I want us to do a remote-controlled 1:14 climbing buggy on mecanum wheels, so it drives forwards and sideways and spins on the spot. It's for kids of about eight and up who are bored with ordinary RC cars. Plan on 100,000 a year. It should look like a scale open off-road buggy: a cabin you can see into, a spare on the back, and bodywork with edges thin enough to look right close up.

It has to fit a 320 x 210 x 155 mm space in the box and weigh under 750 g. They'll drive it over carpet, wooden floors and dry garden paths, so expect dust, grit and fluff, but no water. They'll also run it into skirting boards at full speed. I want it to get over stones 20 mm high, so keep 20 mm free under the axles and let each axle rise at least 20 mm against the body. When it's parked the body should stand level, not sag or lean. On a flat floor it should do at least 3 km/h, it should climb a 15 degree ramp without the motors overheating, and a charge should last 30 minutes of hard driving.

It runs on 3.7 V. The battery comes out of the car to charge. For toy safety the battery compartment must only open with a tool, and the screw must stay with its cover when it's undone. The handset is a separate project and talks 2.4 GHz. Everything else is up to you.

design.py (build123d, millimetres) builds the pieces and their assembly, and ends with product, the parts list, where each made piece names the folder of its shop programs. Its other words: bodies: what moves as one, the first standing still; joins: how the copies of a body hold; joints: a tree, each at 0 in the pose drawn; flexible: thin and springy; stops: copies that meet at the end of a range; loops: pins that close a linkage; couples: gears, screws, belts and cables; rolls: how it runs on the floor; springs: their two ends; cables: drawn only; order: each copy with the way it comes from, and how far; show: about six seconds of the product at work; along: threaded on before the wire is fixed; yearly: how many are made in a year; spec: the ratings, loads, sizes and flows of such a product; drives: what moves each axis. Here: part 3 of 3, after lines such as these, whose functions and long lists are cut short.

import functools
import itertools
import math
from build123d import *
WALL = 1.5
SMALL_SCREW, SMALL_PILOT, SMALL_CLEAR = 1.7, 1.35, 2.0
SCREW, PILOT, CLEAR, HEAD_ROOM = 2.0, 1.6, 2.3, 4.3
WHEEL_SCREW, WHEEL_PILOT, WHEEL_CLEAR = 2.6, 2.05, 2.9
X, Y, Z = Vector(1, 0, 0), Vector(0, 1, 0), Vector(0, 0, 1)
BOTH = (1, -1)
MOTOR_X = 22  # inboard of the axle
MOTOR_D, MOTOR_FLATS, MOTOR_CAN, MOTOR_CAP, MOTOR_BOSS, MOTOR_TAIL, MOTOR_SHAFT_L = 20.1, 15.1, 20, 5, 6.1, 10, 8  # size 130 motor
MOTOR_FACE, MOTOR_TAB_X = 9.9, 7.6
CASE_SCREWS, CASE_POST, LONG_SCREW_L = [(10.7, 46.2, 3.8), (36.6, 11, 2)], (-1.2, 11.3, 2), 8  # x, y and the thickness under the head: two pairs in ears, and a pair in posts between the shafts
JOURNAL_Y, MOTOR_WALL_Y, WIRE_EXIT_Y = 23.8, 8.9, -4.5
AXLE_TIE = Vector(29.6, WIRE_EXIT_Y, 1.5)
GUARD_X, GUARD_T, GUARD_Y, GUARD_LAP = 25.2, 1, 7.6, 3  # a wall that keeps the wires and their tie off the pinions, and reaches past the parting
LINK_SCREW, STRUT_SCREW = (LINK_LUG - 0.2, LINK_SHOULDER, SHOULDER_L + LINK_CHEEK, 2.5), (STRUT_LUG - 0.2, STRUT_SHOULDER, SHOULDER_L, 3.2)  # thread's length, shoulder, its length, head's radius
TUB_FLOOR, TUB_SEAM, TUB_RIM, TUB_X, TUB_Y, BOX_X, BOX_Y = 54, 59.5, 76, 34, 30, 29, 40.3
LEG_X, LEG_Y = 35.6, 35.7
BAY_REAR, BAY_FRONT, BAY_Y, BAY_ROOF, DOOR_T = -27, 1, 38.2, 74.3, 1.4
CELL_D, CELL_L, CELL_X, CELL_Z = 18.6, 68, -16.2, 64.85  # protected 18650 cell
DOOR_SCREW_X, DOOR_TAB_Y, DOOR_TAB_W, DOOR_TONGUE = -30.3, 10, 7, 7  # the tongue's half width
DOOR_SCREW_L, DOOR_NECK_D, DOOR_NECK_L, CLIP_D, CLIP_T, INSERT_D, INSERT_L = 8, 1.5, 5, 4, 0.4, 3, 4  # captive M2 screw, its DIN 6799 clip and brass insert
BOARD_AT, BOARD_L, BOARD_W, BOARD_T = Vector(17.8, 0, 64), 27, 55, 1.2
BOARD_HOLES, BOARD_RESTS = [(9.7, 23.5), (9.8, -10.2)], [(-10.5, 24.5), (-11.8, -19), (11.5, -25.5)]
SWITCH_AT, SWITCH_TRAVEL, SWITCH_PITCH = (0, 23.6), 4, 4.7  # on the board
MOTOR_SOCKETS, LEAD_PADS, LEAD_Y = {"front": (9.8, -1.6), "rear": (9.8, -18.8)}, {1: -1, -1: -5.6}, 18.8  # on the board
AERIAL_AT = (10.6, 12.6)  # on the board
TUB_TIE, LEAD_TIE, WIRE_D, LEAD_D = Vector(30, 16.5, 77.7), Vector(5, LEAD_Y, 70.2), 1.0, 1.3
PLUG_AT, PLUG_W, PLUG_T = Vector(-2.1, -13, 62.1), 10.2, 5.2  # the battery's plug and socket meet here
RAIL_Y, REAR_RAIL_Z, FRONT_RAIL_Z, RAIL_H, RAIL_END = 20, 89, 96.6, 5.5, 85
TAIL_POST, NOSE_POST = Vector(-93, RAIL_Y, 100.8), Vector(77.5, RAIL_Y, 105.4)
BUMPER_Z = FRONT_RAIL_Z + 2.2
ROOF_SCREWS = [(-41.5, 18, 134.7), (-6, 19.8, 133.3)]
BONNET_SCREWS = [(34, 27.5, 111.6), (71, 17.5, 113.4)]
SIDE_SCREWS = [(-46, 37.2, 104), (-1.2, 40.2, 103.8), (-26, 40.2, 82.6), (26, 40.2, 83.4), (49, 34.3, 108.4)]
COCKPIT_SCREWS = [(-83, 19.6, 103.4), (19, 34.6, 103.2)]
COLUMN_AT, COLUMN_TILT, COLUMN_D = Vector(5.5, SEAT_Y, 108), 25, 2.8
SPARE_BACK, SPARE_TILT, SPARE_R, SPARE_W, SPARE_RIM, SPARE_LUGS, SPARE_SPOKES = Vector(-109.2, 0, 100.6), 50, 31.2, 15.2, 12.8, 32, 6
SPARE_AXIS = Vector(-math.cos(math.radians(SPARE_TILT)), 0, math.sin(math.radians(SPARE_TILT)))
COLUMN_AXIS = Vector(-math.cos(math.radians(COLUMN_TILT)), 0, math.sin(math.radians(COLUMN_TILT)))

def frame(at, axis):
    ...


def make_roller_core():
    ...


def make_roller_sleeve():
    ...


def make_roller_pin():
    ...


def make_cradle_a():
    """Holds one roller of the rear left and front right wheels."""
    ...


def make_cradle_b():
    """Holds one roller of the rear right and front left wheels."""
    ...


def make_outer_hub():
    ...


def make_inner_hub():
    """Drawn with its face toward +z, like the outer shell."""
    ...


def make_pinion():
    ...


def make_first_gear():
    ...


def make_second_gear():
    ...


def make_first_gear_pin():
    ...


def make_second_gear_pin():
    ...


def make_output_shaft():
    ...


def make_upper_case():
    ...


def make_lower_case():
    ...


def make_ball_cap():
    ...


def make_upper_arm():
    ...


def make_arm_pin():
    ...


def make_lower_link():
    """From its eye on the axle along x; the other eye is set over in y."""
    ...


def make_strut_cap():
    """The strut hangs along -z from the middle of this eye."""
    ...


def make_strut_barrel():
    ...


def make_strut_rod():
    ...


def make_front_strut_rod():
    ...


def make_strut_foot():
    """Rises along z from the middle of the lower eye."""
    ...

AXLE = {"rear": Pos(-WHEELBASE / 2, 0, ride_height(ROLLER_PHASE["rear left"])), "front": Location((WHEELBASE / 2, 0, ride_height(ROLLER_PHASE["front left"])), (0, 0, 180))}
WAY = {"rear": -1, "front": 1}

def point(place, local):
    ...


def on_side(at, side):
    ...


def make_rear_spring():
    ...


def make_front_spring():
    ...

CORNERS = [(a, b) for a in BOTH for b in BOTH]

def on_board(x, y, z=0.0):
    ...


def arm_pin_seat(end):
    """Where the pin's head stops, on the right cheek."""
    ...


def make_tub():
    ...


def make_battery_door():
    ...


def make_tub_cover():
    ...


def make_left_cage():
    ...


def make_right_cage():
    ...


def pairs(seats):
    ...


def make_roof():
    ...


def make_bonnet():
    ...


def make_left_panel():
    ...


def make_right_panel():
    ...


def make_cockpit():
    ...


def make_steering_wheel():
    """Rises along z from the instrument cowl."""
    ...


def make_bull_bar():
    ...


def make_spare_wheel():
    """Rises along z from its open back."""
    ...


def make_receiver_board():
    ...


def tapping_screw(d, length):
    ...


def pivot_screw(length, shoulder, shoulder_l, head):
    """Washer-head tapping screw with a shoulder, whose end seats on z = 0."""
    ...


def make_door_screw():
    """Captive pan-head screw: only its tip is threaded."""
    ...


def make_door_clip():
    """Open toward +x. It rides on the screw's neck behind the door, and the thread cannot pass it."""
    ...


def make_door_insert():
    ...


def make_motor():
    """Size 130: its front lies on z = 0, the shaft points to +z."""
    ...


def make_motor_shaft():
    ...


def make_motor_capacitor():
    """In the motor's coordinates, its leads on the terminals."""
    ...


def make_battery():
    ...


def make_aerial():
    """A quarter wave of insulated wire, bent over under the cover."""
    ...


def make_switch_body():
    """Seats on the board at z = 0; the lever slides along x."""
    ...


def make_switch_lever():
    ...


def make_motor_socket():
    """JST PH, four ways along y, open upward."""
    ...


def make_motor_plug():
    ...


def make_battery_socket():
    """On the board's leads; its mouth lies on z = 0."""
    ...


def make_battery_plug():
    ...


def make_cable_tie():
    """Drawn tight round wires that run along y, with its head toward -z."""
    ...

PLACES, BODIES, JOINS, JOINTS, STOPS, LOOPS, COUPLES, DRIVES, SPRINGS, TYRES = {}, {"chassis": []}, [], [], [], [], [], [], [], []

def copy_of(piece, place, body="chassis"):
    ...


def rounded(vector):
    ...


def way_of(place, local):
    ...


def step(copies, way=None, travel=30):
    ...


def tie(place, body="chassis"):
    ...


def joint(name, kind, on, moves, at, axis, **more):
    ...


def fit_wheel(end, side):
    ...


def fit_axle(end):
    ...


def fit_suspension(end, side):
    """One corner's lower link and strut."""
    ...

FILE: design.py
def fit_electrics():
    board = copy_of("Receiver board", Pos(BOARD_AT))
    under = Location(on_board(*SWITCH_AT), (180, 0, 0))
    switch, lever = copy_of("Switch body", under), copy_of("Switch lever", under, "switch lever")
    joint("power switch", "slide", "chassis", "switch lever", point(under, (0, 0, 8)), X, range=[0, SWITCH_TRAVEL])
    seats = [Pos(on_board(*at, BOARD_T)) for at in MOTOR_SOCKETS.values()]
    sockets, plugs = ([copy_of(piece, seat) for seat in seats] for piece in ("Motor socket", "Motor plug"))
    aerial = copy_of("Aerial", Pos(on_board(*AERIAL_AT, BOARD_T)))
    JOINS.extend([*([part, board, "solder"] for part in (switch, aerial, *sockets)), *([plug, socket, "press"] for plug, socket in zip(plugs, sockets))])
    group = {"group": "receiver", "steps": [step(board), step([switch, lever], -Z, 10), step(sockets, Z, 10), step(aerial, Z, 10)]}
    screws = [copy_of("Screw", Pos(on_board(x, y, BOARD_T))) for x, y in BOARD_HOLES]
    return group, [step("@receiver", Z), step(screws, Z), tie(Plane(LEAD_TIE, x_dir=Y, z_dir=-Z).location)], plugs


def fit_battery():
    """The plug is mated outside the bay and tucked in beside the cell."""
    pair = Plane(PLUG_AT, x_dir=Z, z_dir=Y).location
    socket, plug = copy_of("Battery socket", pair), copy_of("Battery plug", pair)
    JOINS.append([plug, socket, "press"])
    screw, clip = copy_of("Door screw", frame((DOOR_SCREW_X, 0, TUB_FLOOR), -Z)), copy_of("Door clip", Pos(DOOR_SCREW_X, 0, TUB_FLOOR + DOOR_T))
    door = {**step(copy_of("Battery door", Pos()), Vector(-1, 0, -0.6), 20), "turn": {"at": [BAY_FRONT + 0.5, 0, TUB_FLOOR + WALL], "axis": [0, -1, 0], "angle": 15}}
    return [{"group": "battery plug", "steps": [step(socket), step(plug, -Y, 10)]}, step("@battery plug", -Z), step(copy_of("Battery", frame((CELL_X, 0, CELL_Z), Y)), -Z),
            door, step(screw, -Z, 12), step(clip, -X, 8)]


def fit_body():
    cockpit, wheel = copy_of("Cockpit", Pos()), copy_of("Steering wheel", Plane(COLUMN_AT, x_dir=Y, z_dir=COLUMN_AXIS).location)
    JOINS.append([wheel, cockpit, "glue"])
    steps = [step(cockpit), step(wheel, COLUMN_AXIS, 6)]
    for side, name in zip(BOTH, ("Left", "Right")):
        steps += [step(copy_of(f"{name} cage", Pos()), Y * side, 40), step([copy_of("Small screw", frame((x, side * (y + 2.4), z), Y * side)) for x, y, z in COCKPIT_SCREWS], Y * side, 15)]
    for side, name in zip(BOTH, ("Left", "Right")):
        steps += [step(copy_of(f"{name} panel", Pos()), Y * side, 15), step([copy_of("Panel screw", frame((x, side * y, z), Y * side)) for x, y, z in SIDE_SCREWS], Y * side, 10)]
    for name, seats in (("Roof", ROOF_SCREWS), ("Bonnet", BONNET_SCREWS)):
        steps += [step(copy_of(name, Pos()), Z, 15), step([copy_of("Panel screw", Pos(seat)) for seat in pairs(seats)], Z, 10)]
    spare = copy_of("Spare wheel", Plane(SPARE_BACK, x_dir=Y.cross(SPARE_AXIS), z_dir=SPARE_AXIS).location)
    steps += [step(copy_of("Tub cover", Pos()), -Z, 40), step([copy_of("Screw", frame(on_side(post, side) - Z * 2, -Z)) for post in (TAIL_POST, NOSE_POST) for side in BOTH], -Z, 40),
              step(spare, SPARE_AXIS, 30), step(copy_of("Wheel screw", frame(SPARE_BACK - SPARE_AXIS * 1.7, -SPARE_AXIS)), -SPARE_AXIS, 40),
              step(copy_of("Bull bar", Pos()), X, 15), step([copy_of("Small screw", frame((RAIL_END + 1.8, side * RAIL_Y, BUMPER_Z), X)) for side in BOTH], X, 20)]
    screws = [copy_of("Long screw", frame((way * LEG_X, side * LEG_Y, TUB_RIM - 2), -Z)) for way, side in CORNERS]
    return {"group": "body", "steps": steps}, [step("@body", Z, 50), step(screws, -Z, 55)]


def fit_car():
    tub, insert = copy_of("Tub", Pos()), copy_of("Door insert", Pos(DOOR_SCREW_X, 0, TUB_FLOOR + DOOR_NECK_L + INSERT_L))
    JOINS.append([insert, tub, "press"])
    receiver, wiring, motor_plugs = fit_electrics()
    body, closing = fit_body()
    groups, steps, links, wheels = [receiver, body], [step(tub), step(insert, Z), *wiring], [], []
    for end in AXLE:
        groups += fit_axle(end)
        pin = copy_of("Arm pin", frame(arm_pin_seat(end), Y))
        JOINS.append([pin, tub, "press"])
        steps += [step(f"@{end} axle", X * WAY[end], 30), step(pin, -Y, 55), tie(Plane((WAY[end] * TUB_TIE.X, WAY[end] * TUB_TIE.Y, TUB_TIE.Z), x_dir=Y * -WAY[end], z_dir=-Z).location)]
        for side in BOTH:
            strut, linking = fit_suspension(end, side)
            wheel, mounting = fit_wheel(end, side)
            groups += [strut, *wheel]
            links += linking
            wheels += mounting
    return [*groups, *steps, step(motor_plugs, Z, 15), *closing, *links, *wheels, *fit_battery()]

def cable(d, finish, points, first, last):
    """Through (body, point) pairs; it leaves and arrives along the two ways given."""
    places = [at for _, at in points]
    ways = [first, *(((b - a).normalized() + (c - b).normalized()).normalized() for a, b, c in zip(places, places[1:], places[2:])), last]
    return {"d": d, "finish": finish, "through": [[body, rounded(at), rounded(way)] for (body, at), way in zip(points, ways)]}


def motor_wire(end, side, pole):
    """From a motor's terminal over its can, down behind the pinions' guard, out of the axle in a slack loop to the tub, and down into its plug."""
    way, tab = WAY[end], MOTOR_FACE + MOTOR_CAN + MOTOR_CAP + 2.4
    behind = [(MOTOR_X + MOTOR_TAB_X, tab, 0), (MOTOR_X + 4, tab + 2.6, 4.6), (MOTOR_X - 7, tab + 2.2, 5.4)] if pole > 0 else [(MOTOR_X - MOTOR_TAB_X, tab, 0)]
    over = [(11.2, 35, 4.4 + 1.2 * pole), (12.6 + pole, 30, 7.4 + 0.7 * pole), (20.6 + 0.7 * pole, JOURNAL_Y + 1.4, 8.9), (23 + 0.7 * pole, 14, 8.8), (26.8 + 0.4 * pole, 9.4 + 0.2 * pole, 8 + 0.3 * pole)]
    lane = Vector(0, side, pole) * 0.52  # its place in the bundle of four
    down = [Vector(GUARD_X + GUARD_T + 0.8, WIRE_EXIT_Y + side * y, z + 0.7 * pole) for y, z in ((2.6 - 0.6 * pole, 6), (1 - 0.2 * pole, 2.7))]
    out = [*down, *(AXLE_TIE + lane + X * x for x in (-1.2, 1.5, 6))]
    inside = [point(AXLE[end], at) for at in (*((x, side * y, z) for x, y, z in (*behind, *over)), *out)]
    loop = [(55, 12.5, 46.5), (46.5, TUB_TIE.Y, 56), (44, TUB_TIE.Y, 69), (40.5, TUB_TIE.Y, 76), *((TUB_TIE.X + x, TUB_TIE.Y, TUB_TIE.Z) for x in (5, 1.5, -1.5))]
    loop = [Vector(way * (x + (0.5 * pole if x > 42 else 0)), way * (y - lane.Y), z + lane.Z) for x, y, z in loop]
    pin = side * 2 + pole
    plug = on_board(*MOTOR_SOCKETS[end], BOARD_T + 8) + Y * pin
    across = [(-10, -TUB_TIE.Y + pin / 2, 80), (plug.X - 9, plug.Y, 81)] if way < 0 else [(21.5 + 0.6 * pin, 12, 80), (21.5 + 0.6 * pin, plug.Y + 4.5, 82), (plug.X - 1.4, plug.Y + 0.4, 79)]
    points = [*((f"{end} axle", at) for at in inside), *(("chassis", Vector(at)) for at in (*loop, *across, plug))]
    return cable(WIRE_D, "black rubber", points, way_of(AXLE[end], Vector(-0.3 if pole > 0 else -0.9, side * 0.4, 0.6)).normalized(), -Z)


def lead(pole, way, first, last):
    return cable(LEAD_D, "red rubber" if pole > 0 else "black rubber", [("chassis", Vector(at)) for at in way], first, last)


def cell_lead(pole):
    """From the pack's end through the saddle's notch to its plug."""
    cup = PLUG_AT + Vector(0, -7.5, 2.5 * pole)
    return lead(pole, [(CELL_X + 3, -CELL_L / 2 - 0.6, cup.Z + 2), (CELL_X + 8.5, -CELL_L / 2 - 1.4, cup.Z + 1), (-3, 3.4 - CELL_L / 2, cup.Z), cup], X, Y)


def supply_lead(pole):
    """From the socket in the bay through the wall's slot and the tie into the board."""
    cup, level = PLUG_AT + Vector(0, 12.5, 2.5 * pole), LEAD_TIE.Z + 0.66 * pole
    way = [cup, (-4.6, 8, cup.Z + 2), (-4.4, LEAD_Y - 3.6, level - 0.6), *((LEAD_TIE.X + x, LEAD_Y, level) for x in (-4.6, -1.5, 2)), on_board(LEAD_PADS[pole], LEAD_Y, BOARD_T)]
    return lead(pole, way, Y, -Z)


ORDER = fit_car()


def copies(piece, shape):
    return [place * shape for place in PLACES[piece]]


if __name__ == "__main__":
    assembly = Compound(children=[
        *copies("Tub", make_tub()),  # Tub
        *copies("Tub cover", make_tub_cover()),  # Tub cover
        *copies("Battery door", make_battery_door()),  # Battery door
        *copies("Left cage", make_left_cage()),  # Left cage
        *copies("Right cage", make_right_cage()),  # Right cage
        *copies("Roof", make_roof()),  # Roof
        *copies("Bonnet", make_bonnet()),  # Bonnet
        *copies("Left panel", make_left_panel()),  # Left panel
        *copies("Right panel", make_right_panel()),  # Right panel
        *copies("Cockpit", make_cockpit()),  # Cockpit
        *copies("Steering wheel", make_steering_wheel()),  # Steering wheel
        *copies("Bull bar", make_bull_bar()),  # Bull bar
        *copies("Spare wheel", make_spare_wheel()),  # Spare wheel
        *copies("Upper case", make_upper_case()),  # Upper case
        *copies("Lower case", make_lower_case()),  # Lower case
        *copies("Ball cap", make_ball_cap()),  # Ball cap
        *copies("Upper arm", make_upper_arm()),  # Upper arm
        *copies("Lower link", make_lower_link()),  # Lower link
        *copies("Strut cap", make_strut_cap()),  # Strut cap
        *copies("Strut barrel", make_strut_barrel()),  # Strut barrel
        *copies("Strut rod", make_strut_rod()),  # Strut rod
        *copies("Front strut rod", make_front_strut_rod()),  # Front strut rod
        *copies("Strut foot", make_strut_foot()),  # Strut foot
        *copies("Rear spring", make_rear_spring()),  # Rear spring
        *copies("Front spring", make_front_spring()),  # Front spring
        *copies("Pinion", make_pinion()),  # Pinion
        *copies("First gear", make_first_gear()),  # First gear
        *copies("Second gear", make_second_gear()),  # Second gear
        *copies("Output shaft", make_output_shaft()),  # Output shaft
        *copies("Outer hub", make_outer_hub()),  # Outer hub
        *copies("Inner hub", make_inner_hub()),  # Inner hub
        *copies("Cradle A", make_cradle_a()),  # Cradle A
        *copies("Cradle B", make_cradle_b()),  # Cradle B
        *copies("Roller core", make_roller_core()),  # Roller core
        *copies("Roller sleeve", make_roller_sleeve()),  # Roller sleeve
        *copies("Receiver board", make_receiver_board()),  # Receiver board
        *copies("Motor", make_motor()),  # Motor
        *copies("Motor shaft", make_motor_shaft()),  # Motor shaft
        *copies("Motor capacitor", make_motor_capacitor()),  # Motor capacitor
        *copies("Battery", make_battery()),  # Battery
        *copies("Aerial", make_aerial()),  # Aerial
        *copies("Switch body", make_switch_body()),  # Switch body
        *copies("Switch lever", make_switch_lever()),  # Switch lever
        *copies("Motor socket", make_motor_socket()),  # Motor socket
        *copies("Motor plug", make_motor_plug()),  # Motor plug
        *copies("Battery socket", make_battery_socket()),  # Battery socket
        *copies("Battery plug", make_battery_plug()),  # Battery plug
        *copies("Cable tie", make_cable_tie()),  # Cable tie
        *copies("Roller pin", make_roller_pin()),  # Roller pin
        *copies("First gear pin", make_first_gear_pin()),  # First gear pin
        *copies("Second gear pin", make_second_gear_pin()),  # Second gear pin
        *copies("Arm pin", make_arm_pin()),  # Arm pin
        *copies("Link screw", pivot_screw(*LINK_SCREW)),  # Link screw
        *copies("Strut screw", pivot_screw(*STRUT_SCREW)),  # Strut screw
        *copies("Door screw", make_door_screw()),  # Door screw
        *copies("Door clip", make_door_clip()),  # Door clip
        *copies("Door insert", make_door_insert()),  # Door insert
        *copies("Panel screw", tapping_screw(SMALL_SCREW, 5)),  # Panel screw
        *copies("Small screw", tapping_screw(SMALL_SCREW, 6)),  # Small screw
        *copies("Screw", tapping_screw(SCREW, 6)),  # Screw
        *copies("Long screw", tapping_screw(SCREW, LONG_SCREW_L)),  # Long screw
        *copies("Wheel screw", tapping_screw(WHEEL_SCREW, 10)),  # Wheel screw
    ])

BLACK, MINT, BLUE, PRINT = "#17171a plastic", "#8fdccd plastic", "#123fb8 plastic", "#2b8db0 paint"
MOTOR, SWITCH = "small brushed DC motor 130, 3.7 V, 13000 rpm, knurled shaft", "slide switch SPDT, 6 A, 12.7 x 6.9, 4 mm travel, lever 4"


def bought_pivot(size, grams, finish):
    length, shoulder, shoulder_l, _ = size
    return {"bought": f"washer-head shoulder tapping screw {WHEEL_SCREW} x {length:g}, shoulder {shoulder} x {shoulder_l}, cross recess", "material": "steel", "finish": finish, "grams": grams,
            "threads": [{"male": True, "d": WHEEL_SCREW, "pitch": -1.1, "from": [0, 0, 0], "to": [0, 0, -length]}]}


def made(material, finish, *names, **more):
    return {name: {"folder": name.lower().replace(" ", "_"), "material": material, "finish": finish, **more} for name in names}


product = {
    "name": "RC mecanum-wheel",
    "yearly": 100000,
    "pieces": {
        **made("ABS", BLACK, "Tub", "Tub cover", "Battery door", "Cockpit", "Steering wheel", "Spare wheel", "Upper case", "Lower case", "Ball cap"),
        **made("ABS", MINT, "Left cage", "Right cage"),
        **made("ABS", MINT, "Cradle A", "Cradle B", set=True),
        **made("ABS", BLUE, "Strut cap", "Strut barrel", "Strut foot"),
        **made("aluminium 5052-H32", PRINT, "Roof", "Bonnet", "Left panel", "Right panel"),
        **made("PA6", BLACK, "Upper arm", "Lower link", "Bull bar"),
        **made("PA6", "#c9c49c plastic", "First gear", "Output shaft"),
        **made("acetal (POM)", "white plastic", "Pinion", "Second gear"),
        **made("PC", "clear", "Outer hub", "Inner hub"),
        **made("PP", "#f08a1e plastic", "Roller core"),
        **made("TPE", "#403c3c rubber", "Roller sleeve"),
        **made("cold-heading steel C10C", "nickel", "Strut rod", "Front strut rod"),
        **made("stainless steel 304", "stainless steel", "Rear spring", "Front spring", "Roller pin", "First gear pin", "Second gear pin", "Arm pin"),
        **made("FR4", "green", "Receiver board"),
        "Motor": {"bought": MOTOR, "material": "steel", "finish": "zinc steel", "grams": 16.6},
        "Motor shaft": {"bought": MOTOR, "material": "steel", "finish": "steel", "grams": 0.27},
        "Motor capacitor": {"bought": "ceramic disc capacitor 100 nF 50 V", "material": "ceramic", "finish": "#c98a3a plastic", "grams": 0.1},
        "Battery": {"bought": "lithium-ion battery pack 18650, 3.7 V, 1200 mAh, 6 A, with protection board, thermistor and leads", "material": "steel", "finish": "#2a62c9 plastic", "grams": 40},
        "Aerial": {"bought": "wire aerial 2.4 GHz, 0.8 x 31", "material": "copper", "finish": "white plastic", "grams": 0.05},
        "Switch body": {"bought": SWITCH, "material": "zinc steel", "finish": "zinc steel", "grams": 1.54},
        "Switch lever": {"bought": SWITCH, "material": "pom", "finish": "black plastic", "grams": 0.3},
        "Motor socket": {"bought": "JST B4B-PH-K socket, 4 ways, 2 A", "material": "PA6", "finish": "white plastic", "grams": 0.25},
        "Motor plug": {"bought": "JST PHR-4 plug, 4 ways, 2 A", "material": "PA6", "finish": "white plastic", "grams": 0.25},
        "Battery socket": {"bought": "XT30U-M connector, 2 ways, 15 A", "material": "PA6", "finish": "yellow plastic", "grams": 0.8},
        "Battery plug": {"bought": "XT30U-F connector, 2 ways, 15 A", "material": "PA6", "finish": "yellow plastic", "grams": 0.9},
        "Cable tie": {"bought": "cable tie 2.5 x 100, nylon, 80 N", "material": "pa66", "finish": "natural white nylon", "grams": 0.3, "flexible": True},
        "Link screw": bought_pivot(LINK_SCREW, 0.9, "blackened steel"),
        "Strut screw": bought_pivot(STRUT_SCREW, 0.9, "nickel"),
        "Door screw": {"bought": "captive pan-head screw M2 x 8, neck 1.5 x 5, cross recess", "material": "steel", "finish": "zinc steel", "grams": 0.27,
                       "threads": [{"male": True, "d": SCREW, "pitch": 0.4, "from": [0, 0, -DOOR_NECK_L], "to": [0, 0, -DOOR_SCREW_L]}]},
        "Door clip": {"bought": "DIN6799 1.5"},
        "Door insert": {"bought": "INSERT M2x4"},
        "Panel screw": {"bought": "TAPPING 1.7x5", "material": "steel", "finish": "nickel"},
        "Small screw": {"bought": "TAPPING 1.7x6", "material": "steel", "finish": "nickel"},
        "Screw": {"bought": "TAPPING 2x6"},
        "Long screw": {"bought": "TAPPING 2x8"},
        "Wheel screw": {"bought": "TAPPING 2.6x10"},
    },
    "bodies": BODIES,
    "joins": JOINS,
    "joints": JOINTS,
    "stops": STOPS,
    "loops": LOOPS,
    "couples": COUPLES,
    "springs": SPRINGS,
    "drives": DRIVES,
    "rolls": {"along": [1, 0, 0], "wheels": TYRES},
    # VBAT, 3.7 V, 5 A at most: protected 6 A 18650 cell, 22 AWG leads with an XT30 pair in the bay, the slide switch, which cuts all drives, then a resettable fuse (holds 3 A).
    # The switched rail feeds the bridges, the controller through a filter, and a 3.0 V, 35 mA regulator for the 2.4 GHz radio with its aerial.
    # Each motor has a bridge of four MOSFETs with separate gates and dead time, a resettable fuse (holds 0.5 A, trips at 1 A) and two 26 AWG wires; an axle's four share a 2 A JST PH plug.
    # The controller brakes a motor before it reverses it, limits the whole current to 5 A by a shunt, and stops the motors when the signal is lost.
    # The drives have no brakes, encoders or sensors; at rest each bridge shorts its motor. A tie behind each wall relieves the wires; in the axles it is shut in between that wall and the pinions' guard.
    "cables": [*(motor_wire(end, side, pole) for end in AXLE for side in BOTH for pole in BOTH), *(run(pole) for run in (cell_lead, supply_lead) for pole in BOTH)],
    "order": ORDER,
    "show": [{"move": {"roll": 270}, "seconds": 1.4},
             {"move": {"front swing": -20, "front twist.turn": 10}, "seconds": 0.7},
             {"move": {"front swing": 0, "front twist.turn": 0, "rear swing": -18, "rear twist.turn": -10}, "seconds": 0.7},
             {"move": {"rear swing": 0, "rear twist.turn": 0}, "seconds": 0.4},
             {"move": {"front left wheel": 360, "front right wheel": -360, "rear left wheel": -360, "rear right wheel": 360}, "seconds": 1.2},
             {"move": {"front left wheel": 0, "front right wheel": 0, "rear left wheel": 0, "rear right wheel": 0}, "seconds": 1},
             {"move": {"roll": 0}, "seconds": 1.2}],
    "spec": {"size": [285, 184, 137], "grams": 650, "volts": 3.7},
}
